**Kick-off: six-axis laser welding robot arm**

Sheet-metal shops are moving from hand welding to fibre laser welding. They need a floor-mounted six-axis arm that serves two tables from one spot. We plan 300 a year.

**Targets**
- Reach 1.4 m; payload 8 kg including the laser head, in two-shift work, within the drives' continuous ratings.
- Base swing at least 150° each way.
- Speeds of at least 110°/s on the three main axes, then 200, 130 and 350°/s at the wrist.
- Repeatability 0.1 mm at the tool.
- Arm with laser head no heavier than 210 kg.
- If the control fails at full speed and load, the three main axes must still be brought to rest at the end of their travel.
- It must know its position after two years switched off.
- Indoor use among weld fume, dust and spatter.

**Fixed interfaces**
- Plinth: four M16 anchors on a 340 mm square; the base and its sockets must fit on 600 x 450 mm.
- Tool face: ISO 9409-1-50-4-M6.
- Laser head: 2.3 kg, four M5 threads on 32 x 22 mm, two 5 mm dowel holes 46 mm apart. Its fibre must never bend below 150 mm radius.
- Optional wire feeder carried on the arm: four M8 on 160 x 120 mm, with gas and 12 control lines. Its weight counts against the payload.
- Our separate controller: 380 V three-phase, 3.6 kVA.

**Cost:** aim for a factory cost of 7,500 euros, without controller and laser.

**Making it:** we have a general machine shop, sheet-metal and welding bays, a paint line and an assembly hall. Outside we can call on foundries, forges, moulders, extruders, gear cutters, heat treaters, rubber and plastics converters, electronics assemblers and the usual catalogue suppliers.

# The design

**What full stretch asks of the shoulder**

I start with reach, because it sets every torque. The shoulder axis J2 sits 160 mm ahead of the base axis J1 and 440 mm above the floor. The lower arm is 540 mm long. The forearm's axis lies 150 mm above the elbow, and the wrist centre is 660 mm along it. Stretched out, that gives 160 + 540 + √(150² + 660²) = 1,377 mm to the wrist centre and 1,486 mm to the tool face.

At the tool face, 8 kg loads J2 with 8 × 9.81 × 1.326 = 104 N m. The arm's own weight brings the total to an estimated 414 N m, so the arm matters more than the payload. That settles the links: heat-treated A356 aluminium for lower arm, elbow and forearm. The lower arm casting weighs about 10 kg. In iron with the same walls it would gain about 17 kg, or 17 × 9.81 × 0.27 = 45 N m. The base and turret don't load J2, so they can be iron, which is stiff and cheap.

A parallel rod could move the elbow drive down to the shoulder. Motor and reducer weigh about 10 kg, so it would save 10 × 9.81 × 0.54 = 53 N m. But a rod locks as it comes into line with its pivots, well short of the 250° I want at the elbow, and it adds pivots that wear. The drive stays at the elbow.

The lower arm stands on one side of the turret, with the shoulder and elbow motors on the other. A fork would give stiffer support, but its second cheek would stand where those motors are. The one-sided arm is a hollow box, 154 to 136 mm wide, with 8 mm walls and ribs. J2's peak of 1,029 N m bends its closed section with only about 10 MPa; stiffness rules here.

**Six drives**

For 0.1 mm at the tool I want little backlash, so the main axes get cycloidal reducers and the wrist gets strain-wave units. All have their own main bearings. Every motor is a catalogue servo with a shaft end made to order, a spring brake and an absolute encoder. Output torques below allow 75 to 80% efficiency.

- J1: 1 kW, 120:1, about 440 N m rated and 1,225 peak. The stretched arm has roughly 68 kg m², so it reaches 130°/s in about 0.13 s.
- J2: 1.5 kW, 121:1. The motor gives 7.2 × 121 × 0.79 = 690 N m; the reducer's life rating of 412 is the limit.
- J3: 0.8 kW, 121:1, limited by its reducer to 167 N m. Payload asks 8 × 9.81 × 0.786 = 62, and forearm and wrist about as much again.
- J4: 0.2 kW, 80:1 in all, 38 N m.
- J5: 0.1 kW, 100:1, 24 N m. Less about 2 N m for the wrist's own weight, that holds 8 kg up to 22 / (8 × 9.81) = 280 mm from its axis.
- J6: 0.1 kW, 80:1, limited to 10 N m.

At 130°/s the J2 motor turns at 2,620 rpm, with 3,000 allowed. J6 at 400°/s needs 5,330 of 6,000.

The two wrist motors lie across the forearm, each driving a belt under a side cover. Behind the elbow they would need nested shafts through J4. Keeping them forward costs J3 only 1.5 × 9.81 × 0.44 = 6 N m. J6's belt drives a cross shaft on the J5 axis and a pair of mitre gears, so its motor must also follow J5; the controller allows for that. Both belts run 1:1, so one pulley serves in four places.

**Getting cables past the joints**

A harness outside the base would snag over a 340° swing. J1's reducer is therefore hollow: a tube of 39 mm bore, lined to 35 mm at its ends, takes a 31 mm bundle. The motor stands 103 mm to the side and drives through gears of 22 and 81 teeth. A hollow motor would avoid the gears, but it's a special, and the cost aim favours a standard servo. The price is backlash. Each gear is thinned by 0.08 mm, so 0.16 / 81 / 32.54 = 0.06 mrad at J1, or 0.09 mm at the tool face, before growth in hardening takes some of it up.

The bundle's free length is 685 mm, so 170° twists it by 248° a metre; I specify cable made for 360. Conduits carry it round J2 and J3. The wrist's leads are a separate loom through J4's hollow shaft, with plugs at the elbow. J4's belt lies in a dish that opens to the rear, so it can be changed without drawing the loom.

The fibre can't follow. A forearm 112 mm deep has no room for a 150 mm bend, so the fibre arcs outside and slides through a guide on the elbow.

**When the control fails**

At full speed J1 brings an estimated 175 J to its stop. A polyurethane buffer takes 130 J and rises to 23 kN; then the mild steel post of the stop block yields about 2 mm and takes the rest. An unyielding block would need a larger buffer under the turret's rim. J2 brings 185 J to a buffer good for 195 J. That is 5% to spare on an estimate, so the energy has to be worked out from weighed parts, and the buffer enlarged if it comes out higher.

J3 has one steel pin of 26 mm, which meets a striker on a polyurethane pad at either end. The estimated blow is 37 kN at 16 mm from the pin's seat: 37,000 × 16 / 1,700 = 350 MPa at the mouth, and perhaps 500 inside. Alloy steel 42CrMo4 takes that.

**Castings, seats and dirt**

At 300 a year a die for each large link would weigh on every arm, and milling the hollow links from solid wastes metal and hours. Sand casting needs only patterns and cores. It asks for 1.2° of draft, walls of 5 mm and up in the links, and machining only at seats. Flat covers and plates are laser-cut; small round parts are turned.

Six M14 screws hold the lower arm to J2's reducer. Their heads would crush bare aluminium, so a 6 mm steel disc spreads the load. O-rings seal the grease rooms, a V-ring covers the J4 gap, a lip seal runs on the tool flange, and gaskets close the side covers.

The base's cell gives 8.5 Ah / 0.3 mA = 28,000 h, about three years. It changes from outside, under a screw cap.

**Building and servicing**

The J1 reducer goes into the turret, and both onto the base. Then come cable tube, J1 motor, J2 reducer, lower arm and elbow. The J4 drive plugs in from behind; forearm, wrist and wrist motors follow. The harness is plugged in as each motor is fitted; covers and head come last. Pins through both links set zero on J1 to J3, and a two-pin gauge does it on the wrist. Three eyes on the turret take the slings.

**Check against the brief**

- Reach: met at the tool face, 1,486 mm; counted to the wrist centre it is 1,377, 23 short. The buyer has yet to say which counts; if it's the wrist centre, the lower arm must grow by 24 mm, which loads J2 further.
- Payload: missed narrowly. At full stretch, with the load's centre at the tool face, J2 holds about 414 N m against 412 continuous, and more if the load reaches further out. Nearer in, the holding torque is within rating. The reducers' life in two-shift work, with acceleration counted, isn't shown and has to be calculated. J2 needs the next larger reducer, since its motor already gives 690 N m; that costs money, weight and a wider shoulder in two castings, as the present reducer fills the lower arm's hub. The load's centre must also stay within about 280 mm of J5's axis and, at 10 / (8 × 9.81), 127 mm of J6's.
- Swing: met, ±170°.
- Speeds: met by gearing, 130°/s on the main axes, then 225, 145 and 400.
- Repeatability: to be tested. J1's gears alone may take 0.09 mm, so the play of all six joints must be added up first.
- Mass: met, about 187 kg.
- Stops: missed where only the controller keeps the links apart: J3 with the feeder's shelf on, or past 80° down with J4 rolled. J2 and J3 need added fixed stops that act before the links meet but leave full stretch free; their angles have to be worked out, they cost travel, and J2's must come off for lifting, when the arm is laid back to hang level. The rest is to be tested. After a full-speed J1 blow the stop block is replaced, and a full J3 blow may leave a slight set in the elbow casting at the mouth of the pin's seat, which needs a steel sleeve in a thicker boss.
- Position memory: met by calculation.
- Fume, dust and spatter: to be tested. Of the covers, only the side covers have gaskets; the others close metal to metal and need them too.
- Plinth: met, 400 x 527 mm over the sockets, with the 340 mm anchor square.
- Tool face and laser head patterns: met, with four M6 on a 50 mm circle round a 31.5 mm pilot, and four M5 screws on 32 x 22 mm with two 5 mm pins 46 mm apart.
- Fibre radius: missed if the control fails; met only while the controller holds J5 within ±110° and J4 + J6 within ±180°. With the head on, fixed stops must keep J5 within 110° and J4 and J6 within 90° each, which costs wrist travel.
- Feeder: met, with four 9 mm holes for M8 screws on 160 x 120 mm in a 12 mm shelf behind the elbow, and gas and 12 lines beside it. A third of its weight comes off the payload. The shelf cuts J3's upward travel from 165° to 112°, and to 45° with the arm leaning fully back. Only the controller guards that.
- Supply: 380 V suits; the motors add up to 3.7 kW against 3.6 kVA, so the draw over the duty cycle has to be worked out, then tested.
- Cost: not costed; parts and assembly must be priced against the 7,500 euros before release. Sand castings, standard servos and the shared pulley serve it.

The shoulder conduit bends to about 31 mm radius near the ends of J2's travel, so it's inspected at each service. That won't show a power lead worn bare inside, so the loop must be longer; its length and path have to be worked out.

Weak spots I accept: the aluminium castings depend on their T6 treatment, so hardness is checked before machining. The first elbow and forearm castings get sectioned for voids.

**An overloaded shoulder and missing stops**

The model that follows has none of the changes I ask for at shoulder, elbow, wrist and covers. All of them hold up its release.

design.py (build123d, millimetres) builds the pieces and their assembly, and ends with product, the parts list, where each made piece names the folder of its shop programs. Its other words: bodies: what moves as one, the first standing still; joins: how the copies of a body hold; joints: a tree, each at 0 in the pose drawn; couples: gears, screws, belts and cables; cables: drawn only; order: each copy with the way it comes from, and how far; show: about six seconds of the product at work; stands: false if it is held, hung or bolted down; mounted: what a wall, door or bench holds; yearly: how many are made in a year; spec: the ratings, loads, sizes and flows of such a product; drives: what moves each axis; tools: tool points with their payload; unit: two parts of one bought reducer or screw. Part 1 of 5:

FILE: design.py
import math
from functools import cache
from typing import NamedTuple

from build123d import *


# ---------------------------------------------------------------- kinds of feature

PITCH = {3: 0.5, 4: 0.7, 5: 0.8, 6: 1, 8: 1.25, 10: 1.5, 12: 1.75, 14: 2, 16: 2}
CLEARANCE = {3: 3.4, 4: 4.5, 5: 5.5, 6: 6.6, 8: 9, 10: 11, 14: 15.5, 16: 18}
CAP_HEAD = {3: (5.5, 2.5), 4: (7, 3), 5: (8.5, 4), 6: (10, 5), 8: (13, 6), 10: (16, 8), 14: (21, 12)}  # ISO 4762: head, key
DRILL_POINT = 140
FIT, PILOT_FIT, HUB_FIT = 0.02, 0.03, 0.08  # play of H7/h7 seats, of the large H7 pilots of motors and reducers, and of a carrier or spigot in its dowelled link
PRESS = 0.01  # grip on a bearing's ring
FLOAT = 0.3  # end play that keeps a second bearing from being strained
BLEND = 5  # inside corners of castings


class Holes(NamedTuple):
    """Like holes. Each place stands on the face, with its z out of the metal."""
    places: list
    d: float
    depth: float
    pitch: float = 0  # tapped
    seat: tuple = ()  # counterbore: diameter, depth
    reamed: bool = False

    @property
    def core(self):
        return round(self.d - self.pitch + 0.001, 1) if self.pitch else self.d

    @property
    def drilled(self):
        return self.depth + 3 * self.pitch


class Round(NamedTuple):
    """A turned shape along z from start. Steps outside and inside: (diameter, the z at which it ends); a third figure tapers it to that diameter."""
    start: float
    outside: list
    inside: list = []
    edge: float = 0.5  # chamfer of every outer corner

    @property
    def end(self):
        return self.outside[-1][1]

    def contour(self, inner=False):
        """Radius and z from start to end, with the chamfers."""
        steps, sign, z, points = (self.inside, -1, self.start, []) if inner else (self.outside, 1, self.start, [])
        for k, (d, to, *taper) in enumerate(steps):
            last = taper[0] if taper else d
            before = sign * (d - steps[k - 1][-1 if len(steps[k - 1]) > 2 else 0]) / 2 if k else 2 * self.edge
            after = sign * (last - steps[k + 1][0]) / 2 if k + 1 < len(steps) else 2 * self.edge
            lead, tail = (min(self.edge, step / 2) if step > 0 and d else 0 for step in (before, after))
            points += [(d / 2 - sign * lead, z), (d / 2, z + lead), (last / 2, to - tail), (last / 2 - sign * tail, to)]
            z = to
        return list(dict.fromkeys(points))

    def section(self):
        inner = self.contour(True) if self.inside else [(0, self.start), (0, self.end)]
        return Face(Wire.make_polygon([(r, 0, z) for r, z in self.contour() + inner[::-1]]))

    def hollow(self):
        return Solid.revolve(Face(Wire.make_polygon([(r, 0, z) for r, z in [(0, self.start), *self.contour(True), (0, self.end)]])), 360, Axis.Z)


def circle_of(pcd, count, first=0, centre=(0, 0)):
    """Spots evenly spaced on a pitch circle."""
    return [polar(pcd / 2, first + 360 * k / count, centre) for k in range(count)]


def polar(radius, angle, centre=(0, 0)):
    return centre[0] + radius * math.cos(math.radians(angle)), centre[1] + radius * math.sin(math.radians(angle))


def corners(across, along, centre=(0, 0)):
    """Spots at the corners of a rectangle."""
    return [(centre[0] + u * across / 2, centre[1] + v * along / 2) for u, v in ((1, 1), (-1, 1), (-1, -1), (1, -1))]


def place(way, level, spot=(0, 0), spin=0):
    """A place with its z along way ("+X" ... "-Z"), at level on that axis; spot gives the two other coordinates."""
    axis, sign = "XYZ".index(way[1]), int(way[0] + "1")
    origin = [*spot[:axis], level, *spot[axis:]]
    return Location(Plane(origin, x_dir=(0, 1, 0) if axis == 0 else (1, 0, 0), z_dir=[sign * (k == axis) for k in range(3)])) * Rot(0, 0, spin)


def on(way, level, spots):
    return [place(way, level, spot) for spot in spots]


def clear(size, places, thickness, seat=()):
    """Clearance holes through a wall."""
    return Holes(places, CLEARANCE[size], thickness + 0.5, seat=seat)


def tapped(size, places, depth, through=False, pitch=0):
    pitch = pitch or PITCH[size]
    return Holes(places, size, depth + 2 * pitch * through, pitch)


def reamed(d, places, depth):
    """H7 holes for dowels and zero pins."""
    return Holes(places, d, depth, reamed=True)


# ---------------------------------------------------------------- axes and pose

SHOULDER_X, SHOULDER_Z = 160, 440
ARM_LENGTH = 540
ELBOW_RISE = 150
FOREARM_LENGTH = 660
FLANGE_X = 112
POSE = {"J1": 67, "J2": -30, "J3": -1.6, "J4": 0, "J5": 0, "J6": 0}
TRAVEL = {"J1": (-170, 170), "J2": (-85, 120), "J3": (-165, 85), "J4": (-180, 180), "J5": (-135, 135), "J6": (-360, 360)}
OVERRUN = {"J1": 0.5, "J2": 0.5, "J3": 0.2}  # past the travel, where the buffers touch
ZERO_PIN, ZERO_GAUGE = 6, 4  # at zero a pin drops through both links of J1 to J3, and a two-pin gauge bridges J4 to J6
J2_AT, J3_AT, J4_AT, J5_AT = (SHOULDER_X, SHOULDER_Z), (0, ARM_LENGTH), (0, ELBOW_RISE), (FOREARM_LENGTH, 0)

FLIP = Rot(180, 0, 0)
BASE = Rot(0, 0, -90)
TURRET = BASE * Rot(0, 0, POSE["J1"])
ARM = TURRET * Pos(SHOULDER_X, 0, SHOULDER_Z) * Rot(0, POSE["J2"], 0)
ELBOW = ARM * Pos(0, 0, ARM_LENGTH) * Rot(0, POSE["J3"], 0)
FOREARM = ELBOW * Pos(0, 0, ELBOW_RISE)
WRIST = FOREARM * Pos(FOREARM_LENGTH, 0, 0)

# ---------------------------------------------------------------- servo motors and reducers
# Flanges, pilots and bolt circles are the catalogues'; shaft ends and input shafts are ordered to these sizes.


class Motor(NamedTuple):
    """The flange face is z = 0, the shaft points up, the sockets stand on the +y side."""
    frame: float
    pcd: float
    screw: int
    flange: float
    pilot: tuple  # diameter, height
    shaft: tuple  # diameter, shoulder, tip
    key: tuple  # width, height over the shaft
    end_screw: int
    ends: tuple  # how far stator, brake and encoder reach behind the flange
    ribs: int
    plugs: tuple  # power, encoder
    entries: tuple  # the ways that the power and the encoder socket face

    def spots(self, centre=(0, 0)):
        return circle_of(self.pcd, 4, 45, centre)

    @property
    def sockets(self):
        """The y and z of the power socket on the brake, and of the encoder's."""
        power, signal = (plug.socket for plug in self.plugs)
        return [(self.frame / 2 - 1 + power / 2, -(self.ends[0] + self.ends[1]) / 2), (0.4 * self.frame + signal / 2, -(self.ends[1] + self.ends[2]) / 2)]

    @property
    def mouths(self):
        mouths = []
        for way, (y, z), plug in zip(self.entries, self.sockets, self.plugs):
            size = plug.socket
            level, spot = {"X": (0.65 * size * int(way[0] + "1"), (y, z)), "Y": (y + size / 2, (0, z)), "Z": (z + size / 2, (0, y))}[way[1]]
            mouths.append(place(way, level, spot))
        return mouths


class Plug(NamedTuple):
    """A round keyed plug, whose ring screws into its socket."""
    thread: float
    reach: float
    body: tuple  # diameter, length
    socket: float  # size of the socket's housing


M23, M17, M12, M8 = Plug(23, 8, (27, 28), 30), Plug(17, 7, (20, 22), 24), Plug(12, 6, (15, 20), 16), Plug(8, 5, (9, 12), 11)
PLUG_PITCH, PLUG_KEYS = 1, (90, 210)  # power and encoder plugs are keyed apart
J1_MOTOR = Motor(130, 145, 8, 12, (110, 5), (22, 22, 46), (6, 2.5), 6, (108, 146, 184), 9, (M17, M17), ("+X", "+X"))
J2_MOTOR = Motor(130, 145, 8, 12, (110, 5), (22, 12, 55), (6, 2.5), 6, (166, 206, 240), 9, (M23, M17), ("+Z", "-X"))
J3_MOTOR = Motor(110, 130, 8, 12, (95, 5), (19, 12, 45), (6, 2.5), 5, (136, 172, 204), 7, (M17, M17), ("+Y", "+Y"))
J4_MOTOR = Motor(60, 70, 5, 7, (50, 3), (14, 14, 30), (5, 2), 4, (54, 84, 105), 0, (M12, M8), ("-X", "-X"))
WRIST_MOTOR = Motor(40, 46, 4, 5, (30, 2.5), (8, 4, 20), (3, 1.2), 3, (55, 82, 102), 0, (M12, M8), ("-X", "-X"))


class Reducer(NamedTuple):
    """The case's seating face is z = 0, and z points to the output."""
    case: Round
    output: Round
    input: Round
    pilot: float
    flange: tuple  # diameter, thickness
    bolts: tuple  # size, pitch circle, count, first angle
    taps: tuple  # size, depth, spots
    ratio: float
    ring: float = 0  # bore of the O-ring on the output face
    dowel: tuple = ()  # diameter, spot
    cranks: tuple = ()  # diameter and spots of the crank bores, through which the grease passes

    def bolt_spots(self, centre=(0, 0)):
        return circle_of(*self.bolts[1:], centre)

    def tap_spots(self, centre=(0, 0)):
        return [(centre[0] + u, centre[1] + v) for u, v in self.taps[2]]

    @property
    def hub(self):
        return self.output.outside[-1][0]


def two_rows(pcd):
    return [polar(pcd / 2, side + step) for side in (0, 180) for step in (-30, 0, 30)]


RV50C = Reducer(Round(-18, [(182, 0), (222, 22), (190, 34)], [(160.2, 34)]), Round(-26, [(170, -18.2), (160, 34.2), (176, 42)], [(58.2, 8.2), (48, 42)]),
                Round(-61, [(55 + PRESS, -52), (58, -32), (84, -26.5), (58, 8)], [(47, 8)]), 182, (222, 22), (8, 208, 8, 22.5), (10, 22, circle_of(132, 9)), 32.54,
                160, (8, polar(66, 60)), (16, circle_of(94, 3, 20)))
RV40E = Reducer(Round(-24, [(160, 0), (190, 24), (158, 36)], [(128.2, 36)]), Round(-31, [(140, -24.2), (128, 36.2), (140, 45)], [(36.2, 4), (24.2, 41), (82, 45)]),
                Round(-65, [(36, 2), (24, 26)], [(22, -21.5), (6.6, 26)]), 160, (190, 24), (8, 175, 16, 11.25), (14, 22, two_rows(100)), 121,
                126, (8, (0, -52)), (20, circle_of(60, 2, 90)))
RV20E = Reducer(Round(-14, [(123, 0), (145, 20), (122, 35)], [(96.2, 35)]), Round(-19, [(104, -14.2), (96, 35.2), (104, 46)], [(30.2, -8), (19.2, 42), (54, 46)]),
                Round(-76, [(30, -10), (19, 17)], [(19, -42.5), (5.5, 17)]), 123, (145, 20), (6, 135, 16, 11.25), (10, 18, two_rows(68)), 121,
                90, (6, (0, 36)), (10, circle_of(42, 2, 90)))
SHF25 = Reducer(Round(-24, [(88, 0), (110, 14), (90, 20)], [(38.2, -18), (74.2, 20)]), Round(-17.8, [(74, 20.2), (86, 28)], [(50.2, 4.2), (38.2, 28)]),
                Round(-44, [(45, -26), (38, -17.6), (50, 4), (38, 26)], [(35, -27), (29, 26)]), 88, (110, 14), (5, 100, 8, 22.5), (5, 12, circle_of(62, 8)), 50)
CSF17 = Reducer(Round(-15, [(40, -10), (79, 0), (63, 14)], [(11.2, -8), (44.2, 14)]), Round(-7.8, [(44, 14.2), (50, 21)], [(20.2, 6), (0, 21)]),
                   Round(-32, [(8, -16), (11, -7.6), (20, 5.8)], edge=0.3), 63, (79, 10), (4, 71, 6, 0), (5, 10, circle_of(27, 6)), 100)
CSG14 = Reducer(Round(-26, [(34, -12), (56, 0), (73, 10), (56, 28)], [(11.2, -10), (38.2, 28)]), Round(-9.8, [(38, 28.2), (44, 32)], [(20.2, 12), (0, 32)]),
                   Round(-44, [(8, -30), (11, -9.6), (20, 11.8)], edge=0.3), 56, (73, 10), (4, 65, 6, 0), (4, 10, circle_of(23, 6)), 80)
BEARINGS = {"6811": (55, 72, 9), "6807": (35, 47, 7), "6808": (40, 52, 7), "6001": (12, 28, 8)}  # bore, outside, width
J1_SEAL, J6_SEAL, SEAL_GRIP = (45, 62, 8), (60, 72, 8), 0.2  # DIN 3760 lip seals, and the oversize of their rubber jacket
LEAD_IN = 0.5
CORD, CRUSH = 1.5, 2.2  # O-ring cord, and the chamfer in which it is squeezed
FACE_CORD, FACE_GROOVE = 2, (2.7, 1.5)  # O-rings under the carriers, squeezed 25%; width and depth of their groove
HUB_WASHER_T = 2  # sealing washers under the carriers' screws
DOWEL_DEPTH = 8


class DiamondPin(NamedTuple):
    """It only clocks a part that a pilot or a round dowel locates: its two lands bear, and its relieved flanks leave room along the line between the two."""
    d: float
    shank_d: float
    shank: float  # lengths
    head: float
    land: float


DIAMOND_GRIP, DIAMOND_EASE, DIAMOND_FLANK = 0.02, 0.04, 30  # the shank (r6) over its H7 hole, the head under it, and the slope of the flanks
CARRIER_PIN = DiamondPin(RV50C.dowel[0], RV50C.dowel[0], DOWEL_DEPTH, DOWEL_DEPTH, 1.8)  # takes 0.12 of error in the hole's distance from the pilot
PLUG = (10, 1)  # DIN 908 grease plug M10 x 1
# Polyurethane of 95 Shore A takes 9 J a cm3 at half its height. At full speed, reach and load J2 brings 185 J with its fall, and its buffer takes 195 J.
# J1 brings 175 J: its buffer takes 130 J and rises to 23 kN, at which the stop block's mild steel post yields and takes the rest in 2 mm. A bent block is replaced
BUFFER, J2_BUFFER = (Round(0, [(d, height)], [(CLEARANCE[5], 3), (10, height)], 1) for d, height in ((30, 23), (32, 30)))

# ---------------------------------------------------------------- base

FOOT, FOOT_T, FOOT_RELIEF = 400, 20, (130, 5)
DRUM_R, DRUM_TOP, DRUM_WALL = 192, 200, 5
DRAFT = 1.2
DECK_Z, DECK_T, DECK_BOSS_R, DECK_PAD_R, DECK_RECESS = 98, 16, 96, 80, 4
DECK_RIBS, DECK_RIB_T, DECK_RING_Z = (0, 45, 90, 135, 225, 270, 315), 8, 56  # from a ring under the boss to the foot; the harness comes in at 180
BOX_X, BOX_W, BOX_Z, BOX_WALL = -290, 240, (16, 170), 7
BOX_MID = (0, sum(BOX_Z) / 2)
BOX_MOUTH = (198, 118)
ANCHORS = clear(16, on("+Z", FOOT_T, corners(340, 340)), FOOT_T, seat=(32, 1))
FOOT_DOWELS = reamed(12, on("+Z", FOOT_T, corners(264, 364)), FOOT_T + 1)
DECK_HOLES = clear(10, on("-Z", DECK_Z - DECK_T, RV50C.tap_spots()), DECK_T)
DECK_DOWEL = reamed(RV50C.dowel[0], [place("-Z", DECK_Z) * Pos(*RV50C.dowel[1]) * FLIP], DOWEL_DEPTH)
DRAIN_TAP = tapped(PLUG[0], [place("-Z", DECK_Z - DECK_T) * Pos(*RV50C.cranks[1][1])], DECK_T, True, PLUG[1])  # under a crank bore, the lowest point of J1's grease
WELL_DRAINS = Holes([Rot(0, 0, side * 132) * place("+X", DRUM_R, (0, DECK_Z + 4.5)) for side in (1, -1)], 14, 24)  # level with the well's floor, 10 under the reducer's seal
J1_ZERO_AT, J1_ZERO_Z = (-174, 0), 190
BASE_ZERO = reamed(ZERO_PIN, on("+Z", J1_ZERO_Z, [J1_ZERO_AT]), 10)
J1_TUBE = Round(-5, [(72, 0), (49, DECK_T), (J1_SEAL[0], 140)], [(39, 140)], 1)
J1_TUBE_PILOT = J1_TUBE.outside[1][0]  # an O-ring on it, between the flange and the deck, keeps in the grease from the carrier's bore and from its crank bores
LINER_D, LINER_SEAT = J1_TUBE.inside[0][0] - 0.3, J1_TUBE.inside[0][0] + 0.08
LINER = Round(-72, [(LINER_D, -16), (LINER_D, -14, LINER_SEAT), (LINER_SEAT, 0), (52, 7)], [(35, 7)])  # pressed into each end of the tube, with a bell mouth
J1_TUBE_SPOTS = circle_of(60, 4, 45)
J1_TUBE_HOLES = clear(4, on("-Z", J1_TUBE.start, J1_TUBE_SPOTS), 5)
J1_TUBE_TAPS = tapped(4, on("-Z", DECK_Z - DECK_T, J1_TUBE_SPOTS), 9)
PANEL, PANEL_T = (230, 150), 5  # connector plate
PANEL_SPOTS = corners(216, 136) + [(0, 68), (0, -68)]
PANEL_PLACE = place("-X", BOX_X, BOX_MID) * Rot(0, 0, 180)
PANEL_HOLES = clear(5, on("+Z", PANEL_T, PANEL_SPOTS), PANEL_T)
PANEL_TAPS = tapped(5, [PANEL_PLACE * Pos(*spot) for spot in PANEL_SPOTS], 9)
HAN_AT, HAN_CUT, HAN_PITCH, HAN_LEVERS = [(-44, -33), (-44, 33)], (82, 35), (103, 32), (118, 56)  # Han 16 B cut-outs: power below, encoders above
HAN_TAPS = tapped(4, on("+Z", PANEL_T, [spot for at in HAN_AT for spot in corners(*HAN_PITCH, at)]), PANEL_T, True)
PANEL_PORTS = {"user": ((46, 40), 20), "gas": ((42, -4), 12), "drain": ((38, -40), 12)}
USER_FLANGE, USER_PITCH = (32, 3), 25  # of the round sockets: side and thickness, and the square of their screws
PANEL_USER_TAPS = tapped(3, on("+Z", PANEL_T, corners(USER_PITCH, USER_PITCH, PANEL_PORTS["user"][0])), PANEL_T, True)
EARTH_TAP = tapped(5, on("+Z", PANEL_T, [(14, 0)]), PANEL_T, True)
BASE_EARTH_TAP = tapped(5, on("-Z", DECK_Z - DECK_T, [(-66, 0)]), 11)
BOARD, BOARD_T, BOARD_AT, BOARD_LIFT = (36, 56), 1.6, (78, 25), 8
BOARD_SPOTS, BOARD_HOLE, BOARD_PLUG_Y = corners(28, 48), 3.2, 17
STANDOFF_TAPS = tapped(3, on("+Z", PANEL_T, [(BOARD_AT[0] + u, BOARD_AT[1] + v) for u, v in BOARD_SPOTS]), PANEL_T, True)
CELL, BATTERY_AT, BATTERY_EAR, BATTERY_EARS = (26.2, 50), (76, -34), 3, [(0, -23), (0, 23)]  # a C cell, changed from outside
BATTERY_HOLDER = Round(-46, [(32, 0), (36, 3), (32, 11)], [(0, -42), (CELL[0] + 0.6, 11)])
BATTERY_CAP = Round(4, [(37, 15)], [(32, 11), (CELL[0] + 0.6, 11.5), (0, 15)], 0.3)
BATTERY_TAPS = tapped(3, on("+Z", PANEL_T, [(BATTERY_AT[0] + u, BATTERY_AT[1] + v) for u, v in BATTERY_EARS]), PANEL_T, True)
GLAND, GUIDE_STUD = (25, 1.5), (16, 1.5)  # threads of the split cable glands and of the fibre guide
HOLDER, HOLDER_SPOTS = (48, 18, 22), [(-17, 0), (17, 0)]  # conduit holder: width, length, centre height
HARNESS_HOLDER_X = -207
HARNESS_HOLDER_HOLES = clear(5, on("-Z", BOX_Z[0], [(HARNESS_HOLDER_X, u) for u, _ in HOLDER_SPOTS]), BOX_WALL + 1)
DOG_W, DOG_BUFFER_AT = 16, (230, -13)
STOP_BLOCK, STOP_FOOT, STOP_POCKET, STOP_BLOCK_X = (30, 46), (76, 14, 9), 12, -232  # length and height; the foot's width, height and corners; it is sunk in the box's roof
STOP_BLOCK_Z, STOP_BOSS = BOX_Z[1] - STOP_POCKET, (54, 100, 26)
STOP_BLOCK_SPOTS = [(0, -27), (0, 27)]
STOP_BLOCK_HOLES = clear(8, on("+Z", STOP_FOOT[1], STOP_BLOCK_SPOTS), STOP_FOOT[1], seat=(14, 8.5))
STOP_BLOCK_TAPS = tapped(8, on("+Z", STOP_BLOCK_Z, [(STOP_BLOCK_X + u, v) for u, v in STOP_BLOCK_SPOTS]), STOP_BOSS[2] - STOP_POCKET, True)

# ---------------------------------------------------------------- turret

RIM_R, RIM_Z, FLOOR_Z, PAD_Z = 214, 202, 214, 216
SKIRT_R, SKIRT_Z, ROOF_Z = 114, DECK_Z + RV50C.output.end, 194  # gear chamber
BOWL_R, BOWL_WALL, NEAR_WALL_Y, REAR_WALL_X = 185, 6, -61, -206
BOWL_COVE = 9
BOWL_NOSE = [(208, 71, 117), (262, 73, 117), (330, 116, 116), (402, 162, 114)]  # z, then centre and radius of the bowl's front
NEAR_TOP = [(-220, 296), (-130, 318, 40), (-82, 342, 8), (-82, 378, 4), (-10, 378, 6), (50, 384), (160, 398), (300, 398)]
FAR_TOP = [(-220, 296), (-146, 314, 40), (-104, 374, 6), (-72, 374, 6), (-30, 326, 80), (300, 326)]
NOSE_RAMP = [(0, 300), (110, 300), (110, 322), (80, 326, 60), (18, 398), (0, 398)]
PEAK_Z = 378
J2_DRUM_R, J2_SEAT_Y, J2_MOTOR_Y = 118, -43, 34
J2_CHAMBER = (104, -14, 20)  # grease room: radius, from, to
NEAR_WALL_IN, PEDESTAL_X, PEDESTAL_Y, PEDESTAL_WALL = -48, 48, 19, 10  # a closed box joins the shoulder drum to the near wall, the nose and the floor
PEDESTAL_WINDOW = (58, 48, 20, (122, 262))  # takes the core's print
LEDGE, LEDGE_T, LEDGE_PLAN = [(-15, 204), (190, 328)], 9, [(-15, -160), (40, -160), (118, -112), (172, -68), (172, -55), (-15, -55)]
J2_LUG = (20, 18, -34, 4)  # on the drum's top: width, height, from, to
J2_BEAD_ANGLE, J2_BEAD_Y = 35, (J2_MOTOR_Y - 12, -10)  # a bead across the drum's front
GEAR_MODULE, PINION_TEETH, WHEEL_TEETH, BACKLASH = 2, 22, 81, 0.08  # each gear's teeth are thinned by this, which leaves room for their growth in the quench
J1_MOTOR_AT = (0, GEAR_MODULE * (PINION_TEETH + WHEEL_TEETH) / 2)
PINION_ROOM, PINION_ROOM_Z = 56, 158
PINION = Round(0, [(GEAR_MODULE * (PINION_TEETH + 2), 24.5)], [(J1_MOTOR.shaft[0] + FIT, 24.5)], 0.3)
WHEEL = Round(0, [(GEAR_MODULE * (WHEEL_TEETH + 2), 16)], [(58 + FIT, 7), (138, 8, 140), (140, 16)], 0.3)
WHEEL_SPOTS, WHEEL_Z = circle_of(72, 6), SKIRT_Z + 32
WHEEL_HOLES = clear(5, on("+Z", 7, WHEEL_SPOTS), 7)
END_WASHER = Round(0, [(30, 3)], [(CLEARANCE[6], 3)], 0.3)
J1_BEARING_Z, J1_BEARING_FLOAT = SKIRT_Z + 52, 1  # the outer ring slides in its seat, and has this much room above it
J1_SEAL_Z = PAD_Z - 12
J1_CASE_TAPS = tapped(8, on("-Z", SKIRT_Z, RV50C.bolt_spots()), 16)
J1_MOTOR_TAPS = tapped(8, on("+Z", PAD_Z, J1_MOTOR.spots(J1_MOTOR_AT)), 15)
J1_PLUGS = tapped(PLUG[0], on("+Z", PAD_Z, [(-66, 0)]), PAD_Z - ROOF_Z, True, PLUG[1])
TURRET_J1_ZERO = reamed(ZERO_PIN, on("-Z", RIM_Z, [J1_ZERO_AT]), FLOOR_Z - RIM_Z + 1)
J2_ZERO_R = 127
TURRET_CLAMP_HOLES = Holes(on("-Z", RIM_Z, [(side * 112, 108) for side in (1, -1)]), 8, FLOOR_Z - RIM_Z + 1)  # hold the casting on the mill, and drain the bowl
TURRET_J2_ZERO = reamed(ZERO_PIN, on("-Y", J2_LUG[2], [(SHOULDER_X, SHOULDER_Z + J2_ZERO_R)]), J2_LUG[3] - J2_LUG[2] + 1)
J1_CLAMP, J1_CLAMP_EAR, J1_CLAMP_SPOTS = (44, 20, 22), 6, [(-28, 0), (28, 0)]  # width, length, centre height; it ends the harness's twist, after a loop in the bowl
J1_CLAMP_Z, J1_CLAMP_BOSS = 240, (72, 24, 8)
J1_CLAMP_AT = Pos(-112, -14, J1_CLAMP_Z) * Rot(0, 0, 37)
BUNDLE_D = 31
J1_CLAMP_TAPS = tapped(5, [J1_CLAMP_AT * Pos(*spot) for spot in J1_CLAMP_SPOTS], 12)
J2_CASE_TAPS = tapped(8, on("-Y", J2_SEAT_Y, RV40E.bolt_spots(J2_AT)), 18)
J2_MOTOR_TAPS = tapped(8, on("+Y", J2_MOTOR_Y, J2_MOTOR.spots(J2_AT)), 15)
J2_PLUGS = tapped(PLUG[0], on("+Y", J2_MOTOR_Y, circle_of(146, 2, 90, J2_AT)), J2_MOTOR_Y - J2_CHAMBER[2], True, PLUG[1])
EYES = [((-86, 151), PEAK_Z), ((6, -28), 414), ((-168, -20), 236)]  # with the arm laid back and the forearm upright (J2 -85, J3 -5), the robot hangs level from three slings
EYE_TAPS = [tapped(12, on("+Z", z, [spot]), 22) for spot, z in EYES]
WALL_PAD = (92, 24, 6, (-34, -48))
WALL_PAD_TAPS = tapped(6, on("+Z", PEAK_Z, [(x, WALL_PAD[3][1]) for x in (-66, -26)]), 10)  # for a hose bracket
CABLE_BOX_Y, COVER_T = -165, 2
CABLE_BOX = [(0, 358, 2), (88, 274, 2), LEDGE[0], (-137, 204), (-135, 283, 10)]
CABLE_BOX_ROOM = [(-2, 342, 10), (70, 273, 10), (10, 236, 14), (-116, 246, 10), (-120, 276, 10)]
CABLE_COVER = [(0, 356, 2), (86, 274, 2), (0, 219, 4), (-22, 219, 4), (-42, 233, 6), (-126, 235, 4), (-132, 282, 8)]
CABLE_COVER_SPOTS = [(-2, 348), (76, 275), (-10, 228), (-108, 288)]
CABLE_COVER_HOLES = clear(4, on("+Z", COVER_T, CABLE_COVER_SPOTS), COVER_T)
CABLE_COVER_TAPS = tapped(4, on("-Y", CABLE_BOX_Y, CABLE_COVER_SPOTS), 8)
OUTLET_SLOPE = 44  # the cable box's front face
OUTLET = Pos(45, -124, 318) * Rot(0, OUTLET_SLOPE, 0)
OUTLET_PLATE, OUTLET_T = (116, 74), 3
OUTLET_SPOTS, OUTLET_BORE_AT = corners(96, 56), (12, -2)
OUTLET_HOLES = clear(5, on("+Z", OUTLET_T, OUTLET_SPOTS), OUTLET_T)
OUTLET_TAPS = tapped(5, [OUTLET * Pos(*spot) for spot in OUTLET_SPOTS], 9)
CONDUIT, CONDUIT_BORE, FITTING_THREAD = 40, 33, 40  # highly flexible corrugated conduit, and the thread of its elbows
DOG_X, DOG_LENGTH, DOG_BAR, DOG_H = 191, 55, (19, 84, 14), 28  # two hardened dowels, pressed into the rim, bear the blow
DOG_SPOTS, DOG_DOWEL_SPOTS = [(201, side * 18) for side in (1, -1)], [(199, side * 34) for side in (1, -1)]
DOG_HOLES = clear(10, on("-Z", -DOG_BAR[2], DOG_SPOTS), DOG_BAR[2])
DOG_TAPS = tapped(10, on("-Z", RIM_Z, DOG_SPOTS), FLOOR_Z - RIM_Z, True)  # the screws come from below, and their ends stand over the rim
RIM_DOWELS, DOG_DOWELS = reamed(10 - 2 * FIT, on("-Z", RIM_Z, DOG_DOWEL_SPOTS), 9), reamed(10 + FIT, on("-Z", -DOG_BAR[2], DOG_DOWEL_SPOTS), DOG_BAR[2] + 1)
DOG_BUFFER_TAP = tapped(5, on("-Y", -DOG_W / 2, [DOG_BUFFER_AT]), DOG_W, True)
J2_STOP_R, J2_STOP_W, J2_STOP_Y = 140, 30, -61  # a lug on the lower arm carries two buffers, which meet the ends of the turret's cradle
J2_STOP_REACH = J2_STOP_R + J2_BUFFER.outside[0][0] / 2
BUTTRESS_Y = -74

# ---------------------------------------------------------------- lower arm

HUB_R, TOP_HUB_R, SHANK_W = 112, 76, (154, 136)
ARM_IN, ARM_OUT, ARM_PARTING, ARM_FLOOR, ARM_WALL = -78, -164, -102, -106, 8
ARM_SIDE = [(-130, -126), (110, ARM_OUT), (432, ARM_OUT), (630, -134)]  # the outer face: z, y
SKIRT_Y, CUP_R = -45, 99
J2_HUB_Y, J3_HUB_Y = J2_SEAT_Y - RV40E.output.end, -88
CUP_Y = J2_HUB_Y + 7
J2_WINDOW = [(0, 0, 74), (15, 104, 18), (-15, 104, 18)]  # circles that the outline runs round
J3_WINDOW = [(*J3_AT, 50), (0, 464, 23)]
RIB_POCKETS, SPINE_W, SPINE_Y = [(start, start + 62) for start in range(160, 400, 68)], 60, -83
RIB_POCKET_Y = ARM_FLOOR + ARM_WALL
HUB_DISC_T = 6


class HubDisc(NamedTuple):
    """A steel disc spreads the preload of a hub's six screws over the casting; an O-ring under it keeps the grease in."""
    reducer: Reducer
    at: tuple
    d: float
    ring: float
    face: float  # the y of the milled face that it lies on

    @property
    def seat(self):
        return Bore(place("-Y", ARM_FLOOR, self.at), self.d + 1, self.face - ARM_FLOOR, 0)

    @property
    def holes(self):
        return clear(self.reducer.taps[0], on("+Z", HUB_DISC_T, self.reducer.tap_spots()), HUB_DISC_T)


J2_DISC, J3_DISC = HubDisc(RV40E, (0, 0), 130, 120, ARM_FLOOR + 4), HubDisc(RV20E, J3_AT, 92, 82, ARM_FLOOR + 2)  # under screws at 76 kN and 38 kN, the casting bears 135 MPa and 120 MPa
DISC_PLUG = tapped(PLUG[0], [place("+Z", HUB_DISC_T)], HUB_DISC_T, True, PLUG[1])  # the old grease of J2 and J3 leaves here
J2_HUB_HOLES = clear(14, on("-Y", J2_DISC.face, RV40E.tap_spots()), J2_HUB_Y - J2_DISC.face)
J3_HUB_HOLES = clear(10, on("-Y", J3_DISC.face, RV20E.tap_spots(J3_AT)), J3_HUB_Y - J3_DISC.face)
J2_HUB_DOWEL = reamed(RV40E.dowel[0], on("+Y", J2_HUB_Y, [RV40E.dowel[1]]), DOWEL_DEPTH)
J3_HUB_DOWEL = reamed(RV20E.dowel[0], on("+Y", J3_HUB_Y, [(RV20E.dowel[1][0], ARM_LENGTH + RV20E.dowel[1][1])]), DOWEL_DEPTH)
HUB_PORTS = clear(PLUG[0], [place("-Y", hub.face, hub.at) for hub in (J2_DISC, J3_DISC)], J3_HUB_Y - J3_DISC.face)
ARM_BUFFER_TAP = tapped(5, on("+X", J2_STOP_W / 2, [(J2_STOP_Y, J2_STOP_R)]), J2_STOP_W, True)
ARM_LUG_Y, ARM_LUG_Z, J3_ZERO_R = SKIRT_Y - 0.5, (CUP_R + 4, J2_STOP_REACH), 92
ARM_ZEROS = [reamed(ZERO_PIN, on("+Y", y, [(0, z)]), 8) for y, z in ((ARM_LUG_Y, J2_ZERO_R), (ARM_IN, ARM_LENGTH - J3_ZERO_R))]
HOLDER_Z = (78, 468)
HOLDER_HOLES = [clear(5, on("+Y", y, [(u, z) for u, _ in HOLDER_SPOTS]), y - ARM_FLOOR, seat=(10, y - ARM_FLOOR - 18)) for y, z in zip((CUP_Y, ARM_IN), HOLDER_Z)]
# The J3 stop, a pin on the elbow, meets a striker on a polyurethane pad in either flank. The pad takes the forearm's 40 J in 3 mm, which is 2.8 degrees
J3_STOP_R, J3_STOP_Y, J3_STOP_D = 105, -75, 26
J3_STOP_GAP = (360 - TRAVEL["J3"][1] + TRAVEL["J3"][0]) / 2 - OVERRUN["J3"]  # the pin's angle from the arm's middle when it touches
STRIKER, STRIKER_T, STRIKER_AT, STRIKER_SPOTS, STRIKER_STROKE = (24, 48), 10, (-91, 478), [(0, -14), (0, 14)], 3.2
STOP_PAD, STOP_PAD_T = (STRIKER[0], 40), 8
NOTCH_X, NOTCH_DEPTH, NOTCH_R = round(polar(J3_STOP_R, J3_STOP_GAP)[1] - J3_STOP_D / 2 - STRIKER_T - STOP_PAD_T, 1), 26, 4.5
STOP_PAD_SEATS = [place(way, side * NOTCH_X, STRIKER_AT) for way, side in (("-X", -1), ("+X", 1))]
STRIKER_HOLES = clear(4, on("+Z", STRIKER_T, STRIKER_SPOTS), STRIKER_T, seat=(8, 4 + STRIKER_STROKE))
STOP_PAD_HOLES = clear(4, on("+Z", STOP_PAD_T, STRIKER_SPOTS), STOP_PAD_T)
STRIKER_TAPS = tapped(4, [seat * Pos(*spot) for seat in STOP_PAD_SEATS for spot in STRIKER_SPOTS], 11)
ARM_EARTH_AT, ARM_EARTH_BOSS = (36, 66), (16, 3)  # spot-faced
ARM_EARTH_TAP = tapped(5, [place("-Y", ARM_FLOOR - ARM_EARTH_BOSS[1], ARM_EARTH_AT, -90)], 11)
LOCK_WASHER = Round(0, [(10, 0.8)], [(5.3, 0.8)], 0)

# ---------------------------------------------------------------- elbow

BARREL_R, BARREL_WALL, BARREL_X, BARREL_WIDEN = 75, 7, (-45, 122), 26  # widened on the motor side
NOSE_R, NOSE_X, J4_SEAT_X, J4_WALL = 73, 197, 172, 16
MOUTH_R = 58
J3_DRUM_R, J3_SHROUD_Y, J3_SEAT_Y, J3_MOTOR_Y = 84, -75, J3_HUB_Y + RV20E.output.end, 46
J3_PAD_R = J3_DRUM_R - 8
J3_CHAMBER = (76, -18, 30)
WEB, WEB_Y = [(172, 100), (99, -66, 4), (40, -86, 10), (-20, -60), (0, 100)], (-30, 42)
WEB_ROOM = [(70, 100), (160, 100), (93, -59, 6), (50, -72), (50, 60)]
WEB_SOCKET_AT, WEB_BOSS = (120, 6), (17, 36)  # radius and top of the socket's boss, which runs on to the far wall and is fed through it
WEB_SOCKET = Holes(on("-Z", -60, [WEB_SOCKET_AT]), 10, 76, PITCH[10], seat=(20, 60))  # takes the transport lock
JUNCTION_Y, JUNCTION_BACK, JUNCTION_T = -132, -8, 4
JUNCTION = [(29, 230, 4), (98, 230, 4), (120, 210, 6), (120, 106, 4), (54, 106, 4)]  # its back clears the lower arm until 4 degrees after the stop
JUNCTION_ROOM = [(41, 218, 8), (104, 218, 14), (110, 120, 12), (61, 120, 12)]
JUNCTION_SPOTS = [(38, 223), (112, 207), (113, 112), (60, 112)]
JUNCTION_HOLES = clear(4, on("+Z", JUNCTION_T, JUNCTION_SPOTS), JUNCTION_T)
JUNCTION_TAPS = tapped(4, on("-Y", JUNCTION_Y, JUNCTION_SPOTS), 9)
JUNCTION_PORTS = {"user": ((58, 196), 20), "gas": ((90, 200), 12), "conduit": ((88, 142), CONDUIT_BORE + 3)}
CONDUIT_FLANGE, CONDUIT_FLANGE_T, CONDUIT_PITCH, CONDUIT_AIM = (50, 10), 5, 40, 200  # side and height; it lifts the fitting until the conduit passes over the lower arm
CONDUIT_FLANGE_TAPS = tapped(4, on("+Z", JUNCTION_T, corners(CONDUIT_PITCH, CONDUIT_PITCH, JUNCTION_PORTS["conduit"][0])), JUNCTION_T, True)
JUNCTION_USER_TAPS = tapped(3, on("+Z", JUNCTION_T, corners(USER_PITCH, USER_PITCH, JUNCTION_PORTS["user"][0])), JUNCTION_T, True)
JUNCTION_SPARE_TAP = tapped(8, on("+X", JUNCTION[3][0] + 1, [(-102, 116)]), 8)  # for a hose clip
J3_CASE_TAPS = tapped(6, on("-Y", J3_SEAT_Y, RV20E.bolt_spots()), 17)
J3_MOTOR_TAPS = tapped(8, on("+Y", J3_MOTOR_Y, J3_MOTOR.spots()), 15)
J3_PLUGS = tapped(PLUG[0], on("+Y", J3_MOTOR_Y, circle_of(128, 2)), J3_MOTOR_Y - J3_CHAMBER[2], True, PLUG[1])
J3_STOP_AT = polar(J3_STOP_R, TRAVEL["J3"][1] + OVERRUN["J3"] + J3_STOP_GAP - 90)
J3_STOP_BOSS = [(38, 60), (58, 112), (94, 112), (94, 72, 24), (68, 36)]  # from the drum to the junction box, which backs it
STOP_BUSH = Round(-46, [(J3_STOP_D - 2 * FIT, 28)], [(CLEARANCE[8], 19), (13.5, 28)], 1)  # a blow of 37 kN bends it with 350 MPa
J3_STOP_TAP = tapped(8, [place("-Y", J3_STOP_Y - STOP_BUSH.start, J3_STOP_AT)], 17)
ELBOW_J3_ZERO, J3_ZERO_WAY = reamed(ZERO_PIN, on("-Y", J3_SHROUD_Y, [(0, -J3_ZERO_R)]), 24), Holes(on("+Y", 0, [(0, -J3_ZERO_R)]), 8, 54)
J4_ZERO_AT = (NOSE_X - 12, ELBOW_RISE)
ELBOW_J4_ZERO = reamed(ZERO_GAUGE, on("-Y", -NOSE_R - 4, [J4_ZERO_AT]), 8)
J4_CASE_TAPS = tapped(5, on("+X", J4_SEAT_X, SHF25.bolt_spots(J4_AT)), J4_WALL, True)
SHELF_Z, SHELF_T, SHELF_X, SHELF_Y = 256, 12, (-380, 102), (-43, 207)
RAILS_Y, RAIL_X, RAIL_W = (-28, 66), (-36, 100), 22
SHELF_SPOTS = [(x, y) for x in (-20, 84) for y in RAILS_Y]
SHELF_TAPS = tapped(8, on("+Z", SHELF_Z, SHELF_SPOTS), 15)
FEEDER_HOLES = [(x, y) for x in (-290, -130) for y in (22, 142)]
SHELF_HOLES = clear(8, on("+Z", SHELF_T, SHELF_SPOTS + FEEDER_HOLES), SHELF_T)
GLAND_PAD_Y, GLAND_PAD_SIZE, GLANDS_X = BARREL_WIDEN + BARREL_R + 3, (108, 38), (10, 46, 80)
GLAND_TAPS = tapped(GLAND[0], on("+Y", GLAND_PAD_Y, [(x, ELBOW_RISE) for x in GLANDS_X[:2]]), 11, True, GLAND[1])
GUIDE_TAP = tapped(GUIDE_STUD[0], on("+Y", GLAND_PAD_Y, [(GLANDS_X[2], ELBOW_RISE)]), 11, True, GUIDE_STUD[1])
REAR_COVER_LENGTH, REAR_COVER_R, REAR_COVER_END_R, REAR_COVER_WALL, REAR_COVER_LIP = 126, BARREL_R - 0.5, 62, 4, 10
REAR_COVER_SPOTS = [(-47, 47), (-47, -47), (44, 65), (44, -65)]
REAR_COVER_HOLES = clear(5, on("-X", -REAR_COVER_LIP, REAR_COVER_SPOTS), REAR_COVER_LIP, seat=(10, 1))
REAR_COVER_TAPS = tapped(5, on("-X", BARREL_X[0], [(y, ELBOW_RISE + z) for y, z in REAR_COVER_SPOTS]), 12)

# ---------------------------------------------------------------- belt drives


class Pulley(NamedTuple):
    """An HTD pulley along z: hub, flange, teeth."""
    teeth: int
    pitch: float
    shaft: float
    hub: tuple  # diameter, length
    flange: float
    key: tuple  # width, height over the shaft
    width: float = 11
    play: float = FIT

    @property
    def pitch_d(self):
        return self.teeth * self.pitch / math.pi

    @property
    def tip_d(self):
        return round(self.pitch_d - {3: 0.76, 5: 1.14}[self.pitch], 1)

    @property
    def groove(self):
        """Width and depth."""
        return {3: (2, 1.3), 5: (3, 2.2)}[self.pitch]

    @property
    def groove_r(self):
        """The radius on which the grooves' centres lie."""
        return self.tip_d / 2 - self.groove[1] + self.groove[0] / 2

    @property
    def tip_round(self):
        """The radius on a tooth's edges, for the root of an H3M or H5M belt to ISO 13050."""
        return {3: 0.3, 5: 0.5}[self.pitch]

    @property
    def teeth_from(self):
        return self.hub[1] + FLANGE_T * bool(self.flange)

    @property
    def blank(self):
        steps = [self.hub] + [(self.flange, self.teeth_from)] * bool(self.flange) + [(self.tip_d, self.teeth_from + self.width)]
        return Round(0, steps, [(self.shaft + self.play, steps[-1][1])], 0.3)


FLANGE_T, J4_WASHER_T, BELT_W, BELT_BACK = 1.5, 2, 9, {3: 1.2, 5: 1.7}
WRIST_PULLEY = Pulley(30, 3, 8, (15, 4), 32, WRIST_MOTOR.key)
J4_MOTOR_PULLEY = Pulley(20, 5, 14, (24, 4), 36, J4_MOTOR.key)

J4_SHAFT_PULLEY = Pulley(32, 5, 35, (40, 9.5), 0, (5, 1), 13, 0.05)  # its hub lies against the bearing, and the belt slides off its plain end
WRIST_WASHER = Round(0, [(WRIST_PULLEY.flange, FLANGE_T)], [(CLEARANCE[3], FLANGE_T)], 0)
J4_WASHER = Round(0, [(J4_MOTOR_PULLEY.flange, J4_WASHER_T)], [(CLEARANCE[4], J4_WASHER_T)], 0)
J4_CENTRES, J5_CENTRES, J6_CENTRES = 49, 192, 255  # belts 230-5M, 474-3M and 600-3M
TENSION = 4  # travel in the motor plates' slots

BULKHEAD_T, J4_PLATE_T = 9, 6
BULKHEAD_X = BARREL_X[0] - BULKHEAD_T
BULKHEAD = [(-68, 22, 8), (-68, -14, 6), (-52, -24, 10), (-27, -52, 10), (69, -49.5, 10), (92.5, -22, 8), (92.5, 22, 8), (69, 49.5, 10), (-6, 50, 12), (-28, 22, 12)]
# The bulkhead is a dish that opens to the rear: the belt lies in it behind the shaft's bearing, and comes out with the motor
DISH_H, DISH_FLOOR, DISH_R, DISH_WALL, DISH_LUG_R = 42, 10, (29, 22), 3, 5.5  # height, floor, radii round the two pulleys
DISH_X, DISH_SPOTS = BULKHEAD_X + DISH_H, [(0, -36), (0, 36)]
BULKHEAD_SPOTS, BULKHEAD_DOWEL_SPOTS = [(-62, 5), (85.5, 20), (85.5, -20)], [(-63, -7), (88.5, 0)]
COUPLER, COUPLER_SPOTS = Round(-19, [(20, 0), (23, 8)]), [polar(44, angle) for angle in (206, 238)]  # the wrist's power and encoder leads part here
GUARD_R, GUARD_WALL, GUARD_END, GUARD_DRAFT, GUARD_EAR = 29, 2, 146, 1, 3
TUBE_BUSH_H, TUBE_BUSH_EAR, TUBE_BUSH_SLIT = 18, 5, 7
GUARD_HOLES = clear(3, on("+Z", DISH_X + GUARD_EAR, DISH_SPOTS), GUARD_EAR)
TUBE_BUSH_HOLES = clear(3, on("+Z", TUBE_BUSH_H, DISH_SPOTS), TUBE_BUSH_H, seat=(6.5, TUBE_BUSH_H - TUBE_BUSH_EAR))
BULKHEAD_PLACE = place("+X", BULKHEAD_X, J4_AT)
J4_PLATE, J4_PLATE_SPOTS = (62, 94, 10), corners(28, 79)
J4_PLATE_TAPS = tapped(5, on("+Z", J4_PLATE_T, J4_MOTOR.spots()), J4_PLATE_T, True)
J4_HUB_X, J4_BEARING_X = J4_SEAT_X + SHF25.input.start, DISH_X - BEARINGS["6807"][2]
CIRCLIP, CIRCLIP_GROOVE, CIRCLIP_X = (40.5, 1.5), (33, 1.6), J4_BEARING_X - J4_SHAFT_PULLEY.blank.end  # DIN 471 for 35: diameter and width of ring and groove
J4_SHAFT = Round(CIRCLIP_X - 5.5, [(35 + PRESS, DISH_X), (38, DISH_X + 4), (35 - FIT, J4_HUB_X + 16)], [(28, J4_HUB_X + 16)])  # its nose plugs into the wave generator
J4_TUBE_D, J4_TUBE_WALL, J4_TUBE_X = 25, 1.5, (-63, 212)
J4_TUBE_BORE = J4_TUBE_D - 2 * J4_TUBE_WALL
TUBE_BUSH = [(0, 0, 16.5), (*DISH_SPOTS[1], DISH_LUG_R), (-4, 0, 18), (*DISH_SPOTS[0], DISH_LUG_R)]  # circles that its outline runs round; it is thick at the back, and slit toward the motor

# ---------------------------------------------------------------- forearm

NECK_X, NECK_PILOT, SPIGOT = 219, 84, 3.5
SPIGOT_R = (NECK_PILOT - HUB_FIT) / 2
V_RING_SEAT, V_RING_BACK = 132, NOSE_X + 8  # a V-ring stands in the gap; only its thin lip rubs on the nose
NECK_FLOOR = NECK_X - 4
NECK = Round(195, [(106, NOSE_X + 1), (V_RING_SEAT, V_RING_BACK), (2 * NOSE_R, NECK_X)],
             [(SHF25.hub + FIT, J4_SEAT_X + SHF25.output.end), (J4_TUBE_D + 0.05, J4_TUBE_X[1]), (J4_TUBE_BORE, NECK_FLOOR), (NECK_PILOT, NECK_X)])
NECK_HOLES = clear(5, on("+Z", NECK_FLOOR, SHF25.tap_spots()), 15, seat=(10, 5.5))
NECK_SPOTS = [polar(62, side + step) for side in (90, 270) for step in (-31, -13, 13, 31)]  # above and below the cheeks, in a straight driver's reach
NECK_TAPS = tapped(6, on("+Z", NECK_X, NECK_SPOTS), 15)
NECK_DOWEL_AT = (62, 0)
NECK_DOWEL, ROOT_DOWEL = reamed(6, on("+Z", NECK_X, [NECK_DOWEL_AT]), DOWEL_DEPTH), reamed(6 + FIT, on("-X", NECK_X, [NECK_DOWEL_AT]), DOWEL_DEPTH + 1)
NECK_ZERO = reamed(ZERO_GAUGE, on("-X", -NOSE_R, [(0, NECK_X - 7)]), 8)
J4_CLAMP, J4_CLAMP_SPOTS = Round(0, [(28, 14)], [(18, 3), (13.2, 14)], 1), circle_of(40, 2)  # ends the twist of the wrist's leads
J4_CLAMP_EAR, J4_CLAMP_LIFT = 4, 70  # it stands on two standoffs, inside the forearm's root
J4_CLAMP_TAPS = tapped(4, on("+Z", NECK_FLOOR, J4_CLAMP_SPOTS), 8)
ROOT_T, ROOT_TUBE_R, ROOT_RIB = 12, 44, 14
ROOT_HOLES = clear(6, on("-X", NECK_X, NECK_SPOTS), ROOT_T)
CHEEK_R, CHEEK_X, CHEEK_IN, CHEEK_OUT = 56, 340, 44, 72
THROAT_X, THROAT_RAKE, WAIST_Z, FOREARM_WALL = 562, 32, 48, 5
MOTOR_WINDOW = (372, 500, 31)  # from, to, half height
MOTOR_DIP = 7  # a wrist motor passes the window this far off centre, for its power socket
CHEEK_SEAT = 60
CHEEK_TAPS = [tapped(4, on(way, side * CHEEK_SEAT, CSF17.bolt_spots(J5_AT)), 12) for way, side in (("-Y", -1), ("+Y", 1))]
CHEEK_ZERO = reamed(ZERO_GAUGE, on("+Z", CHEEK_R, [(FOREARM_LENGTH, 56)]), 8)
GASKET_T, GASKET_SET = 1, 0.8  # as cut, and squeezed
SIDE_COVER_H, SIDE_COVER_WALL, SIDE_COVER_LIP = 31, 3.5, 7
SIDE_COVER_TOP = (348, 650, 37)  # the flat crown: from, to, radius
SIDE_COVER_SPOTS = [(x, z) for x in (447, 553) for z in (50, -50)] + [(290, 0), (710, 0)]
SIDE_COVER_HOLES = clear(4, on("+Z", SIDE_COVER_H, SIDE_COVER_SPOTS), SIDE_COVER_H, seat=(8, SIDE_COVER_H - 9))
SIDE_COVER_TAPS = [tapped(4, on(way, side * CHEEK_OUT, SIDE_COVER_SPOTS), 12) for way, side in (("-Y", -1), ("+Y", 1))]
WRIST_PLATE, WRIST_PLATE_T, WRIST_PLATE_SPOTS = (44, 86, 4), 5, corners(24, 74)
WRIST_PLATE_TAPS = tapped(4, on("+Z", WRIST_PLATE_T, WRIST_MOTOR.spots()), WRIST_PLATE_T, True)
J5_MOTOR_AT, J6_MOTOR_AT = (FOREARM_LENGTH - J5_CENTRES, 0), (FOREARM_LENGTH - J6_CENTRES, 0)
WRIST_PLATE_SEATS = [tapped(4, on(way, side * CHEEK_OUT, corners(24, 74, at)), 10) for way, side, at in (("-Y", -1, J5_MOTOR_AT), ("+Y", 1, J6_MOTOR_AT))]
PULLEY_Y = CHEEK_OUT + WRIST_MOTOR.shaft[1]

# ---------------------------------------------------------------- wrist and tool

TILT_R, TILT_HALF, TILT_FACE, TILT_BORE, TILT_EDGE = 48, 42, 56, 38, 1.5
TILT_HUB_Y, TILT_WALL_Y, SLEEVE_Y = CSF17.output.end - CHEEK_SEAT, -30, 36
TILT_HUB_HOLES = clear(5, on("-Y", TILT_HUB_Y, CSF17.tap_spots()), TILT_WALL_Y - TILT_HUB_Y)
SHAFT_PLAY = 0.1  # the pulley is clamped to the cross shaft's shoulder, not through the balls
SLEEVE = Round(28, [(TILT_BORE - FIT, SLEEVE_Y), (58, 43), (43, 52), (40 + PRESS, 60), (38, PULLEY_Y)], [(28 - PRESS, 36), (25, PULLEY_Y - 8 - SHAFT_PLAY), (28 - PRESS, PULLEY_Y)])
SLEEVE_SPOTS = circle_of(50, 6)
SLEEVE_HOLES = clear(3, on("+Z", 43, SLEEVE_SPOTS), 7)
SLEEVE_TAPS = tapped(3, on("+Y", SLEEVE_Y, SLEEVE_SPOTS), 7)
BEARING_CUP = Round(50, [(CSF17.pilot - FIT, CHEEK_SEAT), (79, 70)], [(52 - PRESS, 59 + FLOAT), (48, 70)])
BEARING_CUP_HOLES = clear(4, on("+Z", 70, CSF17.bolt_spots()), 10)
MITRE_MODULE, MITRE_TEETH, MITRE_FACE, MITRE_BACK, MITRE_SCREW_Z = 1.5, 20, 6, 26, 22
SHAFT_FLAT = 3.5
CROSS_SHAFT = Round(12, [(8 - FIT, MITRE_BACK), (15, 28), (12, PULLEY_Y), (8, PULLEY_Y + 16)], edge=0.3)
CROSS_SHAFT_TAP = tapped(3, on("+Z", CROSS_SHAFT.end, [(0, 0)]), 8)
J6_CASE_TAPS = tapped(4, on("+X", TILT_FACE, CSG14.bolt_spots()), 12)
TILT_ZERO = reamed(ZERO_GAUGE, on("+Z", TILT_R, [(0, 20)]), 8)
TILT_PLUG_SEAT = (16, 1.5)  # the mitre gears are greased from below
TILT_PLUG = tapped(PLUG[0], on("-Z", TILT_PLUG_SEAT[1] - TILT_R, [(0, 0)]), 26, pitch=PLUG[1])
CAP_SPOTS, CAP_FLANGE, CAP_X = circle_of(86, 4, 45), 9, 105
CAP_TAPS = tapped(4, on("+X", TILT_FACE, CAP_SPOTS), 10)
CAP = Round(TILT_FACE, [(102, TILT_FACE + CAP_FLANGE), (81, 74), (81, CAP_X, 79)], [(CSG14.flange[0] + 0.1, 72), (64, CAP_X - J6_SEAL[2]), (J6_SEAL[1], CAP_X)])
CAP_OUTLINE = (2 * TILT_HALF, 16)  # across the flats, corner radius
CAP_HOLES = clear(4, on("+Z", CAP_X, CAP_SPOTS), CAP_X - TILT_FACE, seat=(8, CAP_X - TILT_FACE - CAP_FLANGE + 1))
CAP_ZERO = reamed(ZERO_GAUGE, on("+Y", 40, [(0, 90)]), 5)
TOOL_PILOT = 31.5
TOOL_FLANGE = Round(85, [(J6_SEAL[0], CAP_X + 1), (63 - FIT, FLANGE_X)], [(CSG14.hub + FIT, 88), (0, 96), (TOOL_PILOT, FLANGE_X)])  # ISO 9409-1-50-4-M6: 63 h8 outside, 31.5 H7 inside
TOOL_FLANGE_HOLES = clear(4, on("+Z", 96, CSG14.tap_spots()), 8)
TOOL_SPOTS, TOOL_DOWEL_AT = circle_of(50, 4, 45), polar(25, -90)
TOOL_TAPS = tapped(6, on("+Z", FLANGE_X, TOOL_SPOTS), 11)
TOOL_DOWEL = reamed(6, on("+Z", FLANGE_X, [TOOL_DOWEL_AT]), 7)
FLANGE_ZERO = reamed(ZERO_GAUGE, on("+Y", 31.5, [(0, FLANGE_X - 3)]), 5)
ADAPTER = Round(FLANGE_X - 4, [(TOOL_PILOT - 2 * FIT, FLANGE_X), (74, FLANGE_X + 21)])
ADAPTER_HOLES = clear(6, on("+Z", ADAPTER.end, TOOL_SPOTS), 21, seat=(11, 10))
ADAPTER_DOWEL = reamed(6 + FIT, on("-Z", FLANGE_X, [TOOL_DOWEL_AT]), 8)
STRAP_W, STRAP_T, STRAP_LEGS, STRAP_SLOPE, STRAP_BEND, STRAP_R = 48, 8, (80, 72), 30, 27, 8
STRAP_AT = Pos(FLANGE_X + 1, 0, 34) * Rot(0, STRAP_SLOPE, 0)
STRAP_SPOTS, HEAD_SPOTS, HEAD_HOLE = [(13, 7), (13, -7)], corners(32, 22, (44, 0)), 5.8
HEAD_AT = Pos(STRAP_LEGS[0], 0, STRAP_T) * Rot(0, STRAP_BEND, 0)
ADAPTER_FLAT = place("+X", 0).inverse() * STRAP_AT
ADAPTER_TAPS = tapped(6, [ADAPTER_FLAT * Pos(*spot) for spot in STRAP_SPOTS], 14)
STRAP_DOWEL, STRAP_DOWEL_OUT = (5, 12), 5  # a dowel and a diamond pin are pressed into each leg of the bracket, and stand out into the adapter and the head
STRAP_PIN = DiamondPin(STRAP_DOWEL[0], 4, STRAP_DOWEL[1] - STRAP_DOWEL_OUT, STRAP_DOWEL_OUT, 1.2)  # its head is a shoulder, and takes 0.11 of error in the distance of the two holes
STRAP_DOWEL_SPOTS, HEAD_DOWEL_SPOTS = [(8, 15.5), (8, -15.5)], [(18, 0), (64, 0)]
STRAP_DOWELS, STRAP_PIN_HOLES = (reamed(d, [Pos(*near, STRAP_T), HEAD_AT * Pos(*far)], STRAP_T + 1) for d, near, far in zip((STRAP_DOWEL[0], STRAP_PIN.shank_d), STRAP_DOWEL_SPOTS, HEAD_DOWEL_SPOTS))
FLAT_DOWELS = reamed(STRAP_DOWEL[0] + FIT, [ADAPTER_FLAT * Pos(*spot) for spot in STRAP_DOWEL_SPOTS], STRAP_DOWEL_OUT + 1)
HEAD = WRIST * STRAP_AT * HEAD_AT
HEAD_W, BEAM_Z, HEAD_REAR, HEAD_BACK, HEAD_FRONT, LENS_X = 54, 46, -96, -58, 250, 300
HEAD_BARREL_AT, HEAD_PORT_AT = (4 - HEAD_W / 2, 34), (-14, 14)
FIBRE_D, GUIDE_H, GUIDE_SLOPE = 6, 34, 30
HEAD_SCREWS = (on("-Y", -HEAD_W / 2 - 2, [(138, 20), (138, 48), (168, 22), (168, 50), (140, 68), (192, 14), (192, 66), (236, 18), (236, 70)]) + on("-Y", -HEAD_W / 2, [(-30, 22)])
               + on("-Y", 6 - HEAD_W / 2, [(116, 66)]) + on("-Z", -4, corners(74, HEAD_W - 10, (167, 0))))
HEAD_LID_Z = 76

# ---------------------------------------------------------------- sketches and bodies that the pieces share

PLANES = {"X": Plane.YZ.offset, "Y": lambda y: Plane.XZ.offset(-y), "Z": Plane.XY.offset}


def outline(points):
    """A flat face through corners (u, v) or (u, v, radius)."""
    edges, ends = [], []
    for a, b, c in zip(points[-1:] + points[:-1], points, points[1:] + points[:1]):
        corner, radius = Vector(b[:2]), b[2] if len(b) > 2 else 0
        back, ahead = (Vector(a[:2]) - corner).normalized(), (Vector(c[:2]) - corner).normalized()
        half = math.radians(back.get_angle(ahead)) / 2
        ends.append((corner + back * (radius / math.tan(half)), corner + ahead * (radius / math.tan(half))))
        if radius:
            edges.append(Edge.make_three_point_arc(ends[-1][0], corner + (back + ahead).normalized() * (radius / math.sin(half) - radius), ends[-1][1]))
    edges += [Edge.make_line(a[1], b[0]) for a, b in zip(ends, ends[1:] + ends[:1])]
    return upward(Face(Wire(edges)))


def upward(face):
    return face if face.normal_at().Z > 0 else -face


def oblong(across, along, radius=0, centre=(0, 0)):
    return outline([(*spot, radius) for spot in corners(across, along, centre)])


def disc(radius, centre=(0, 0)):
    return Face(Wire.make_circle(radius, Plane.XY.shift_origin((*centre, 0))))
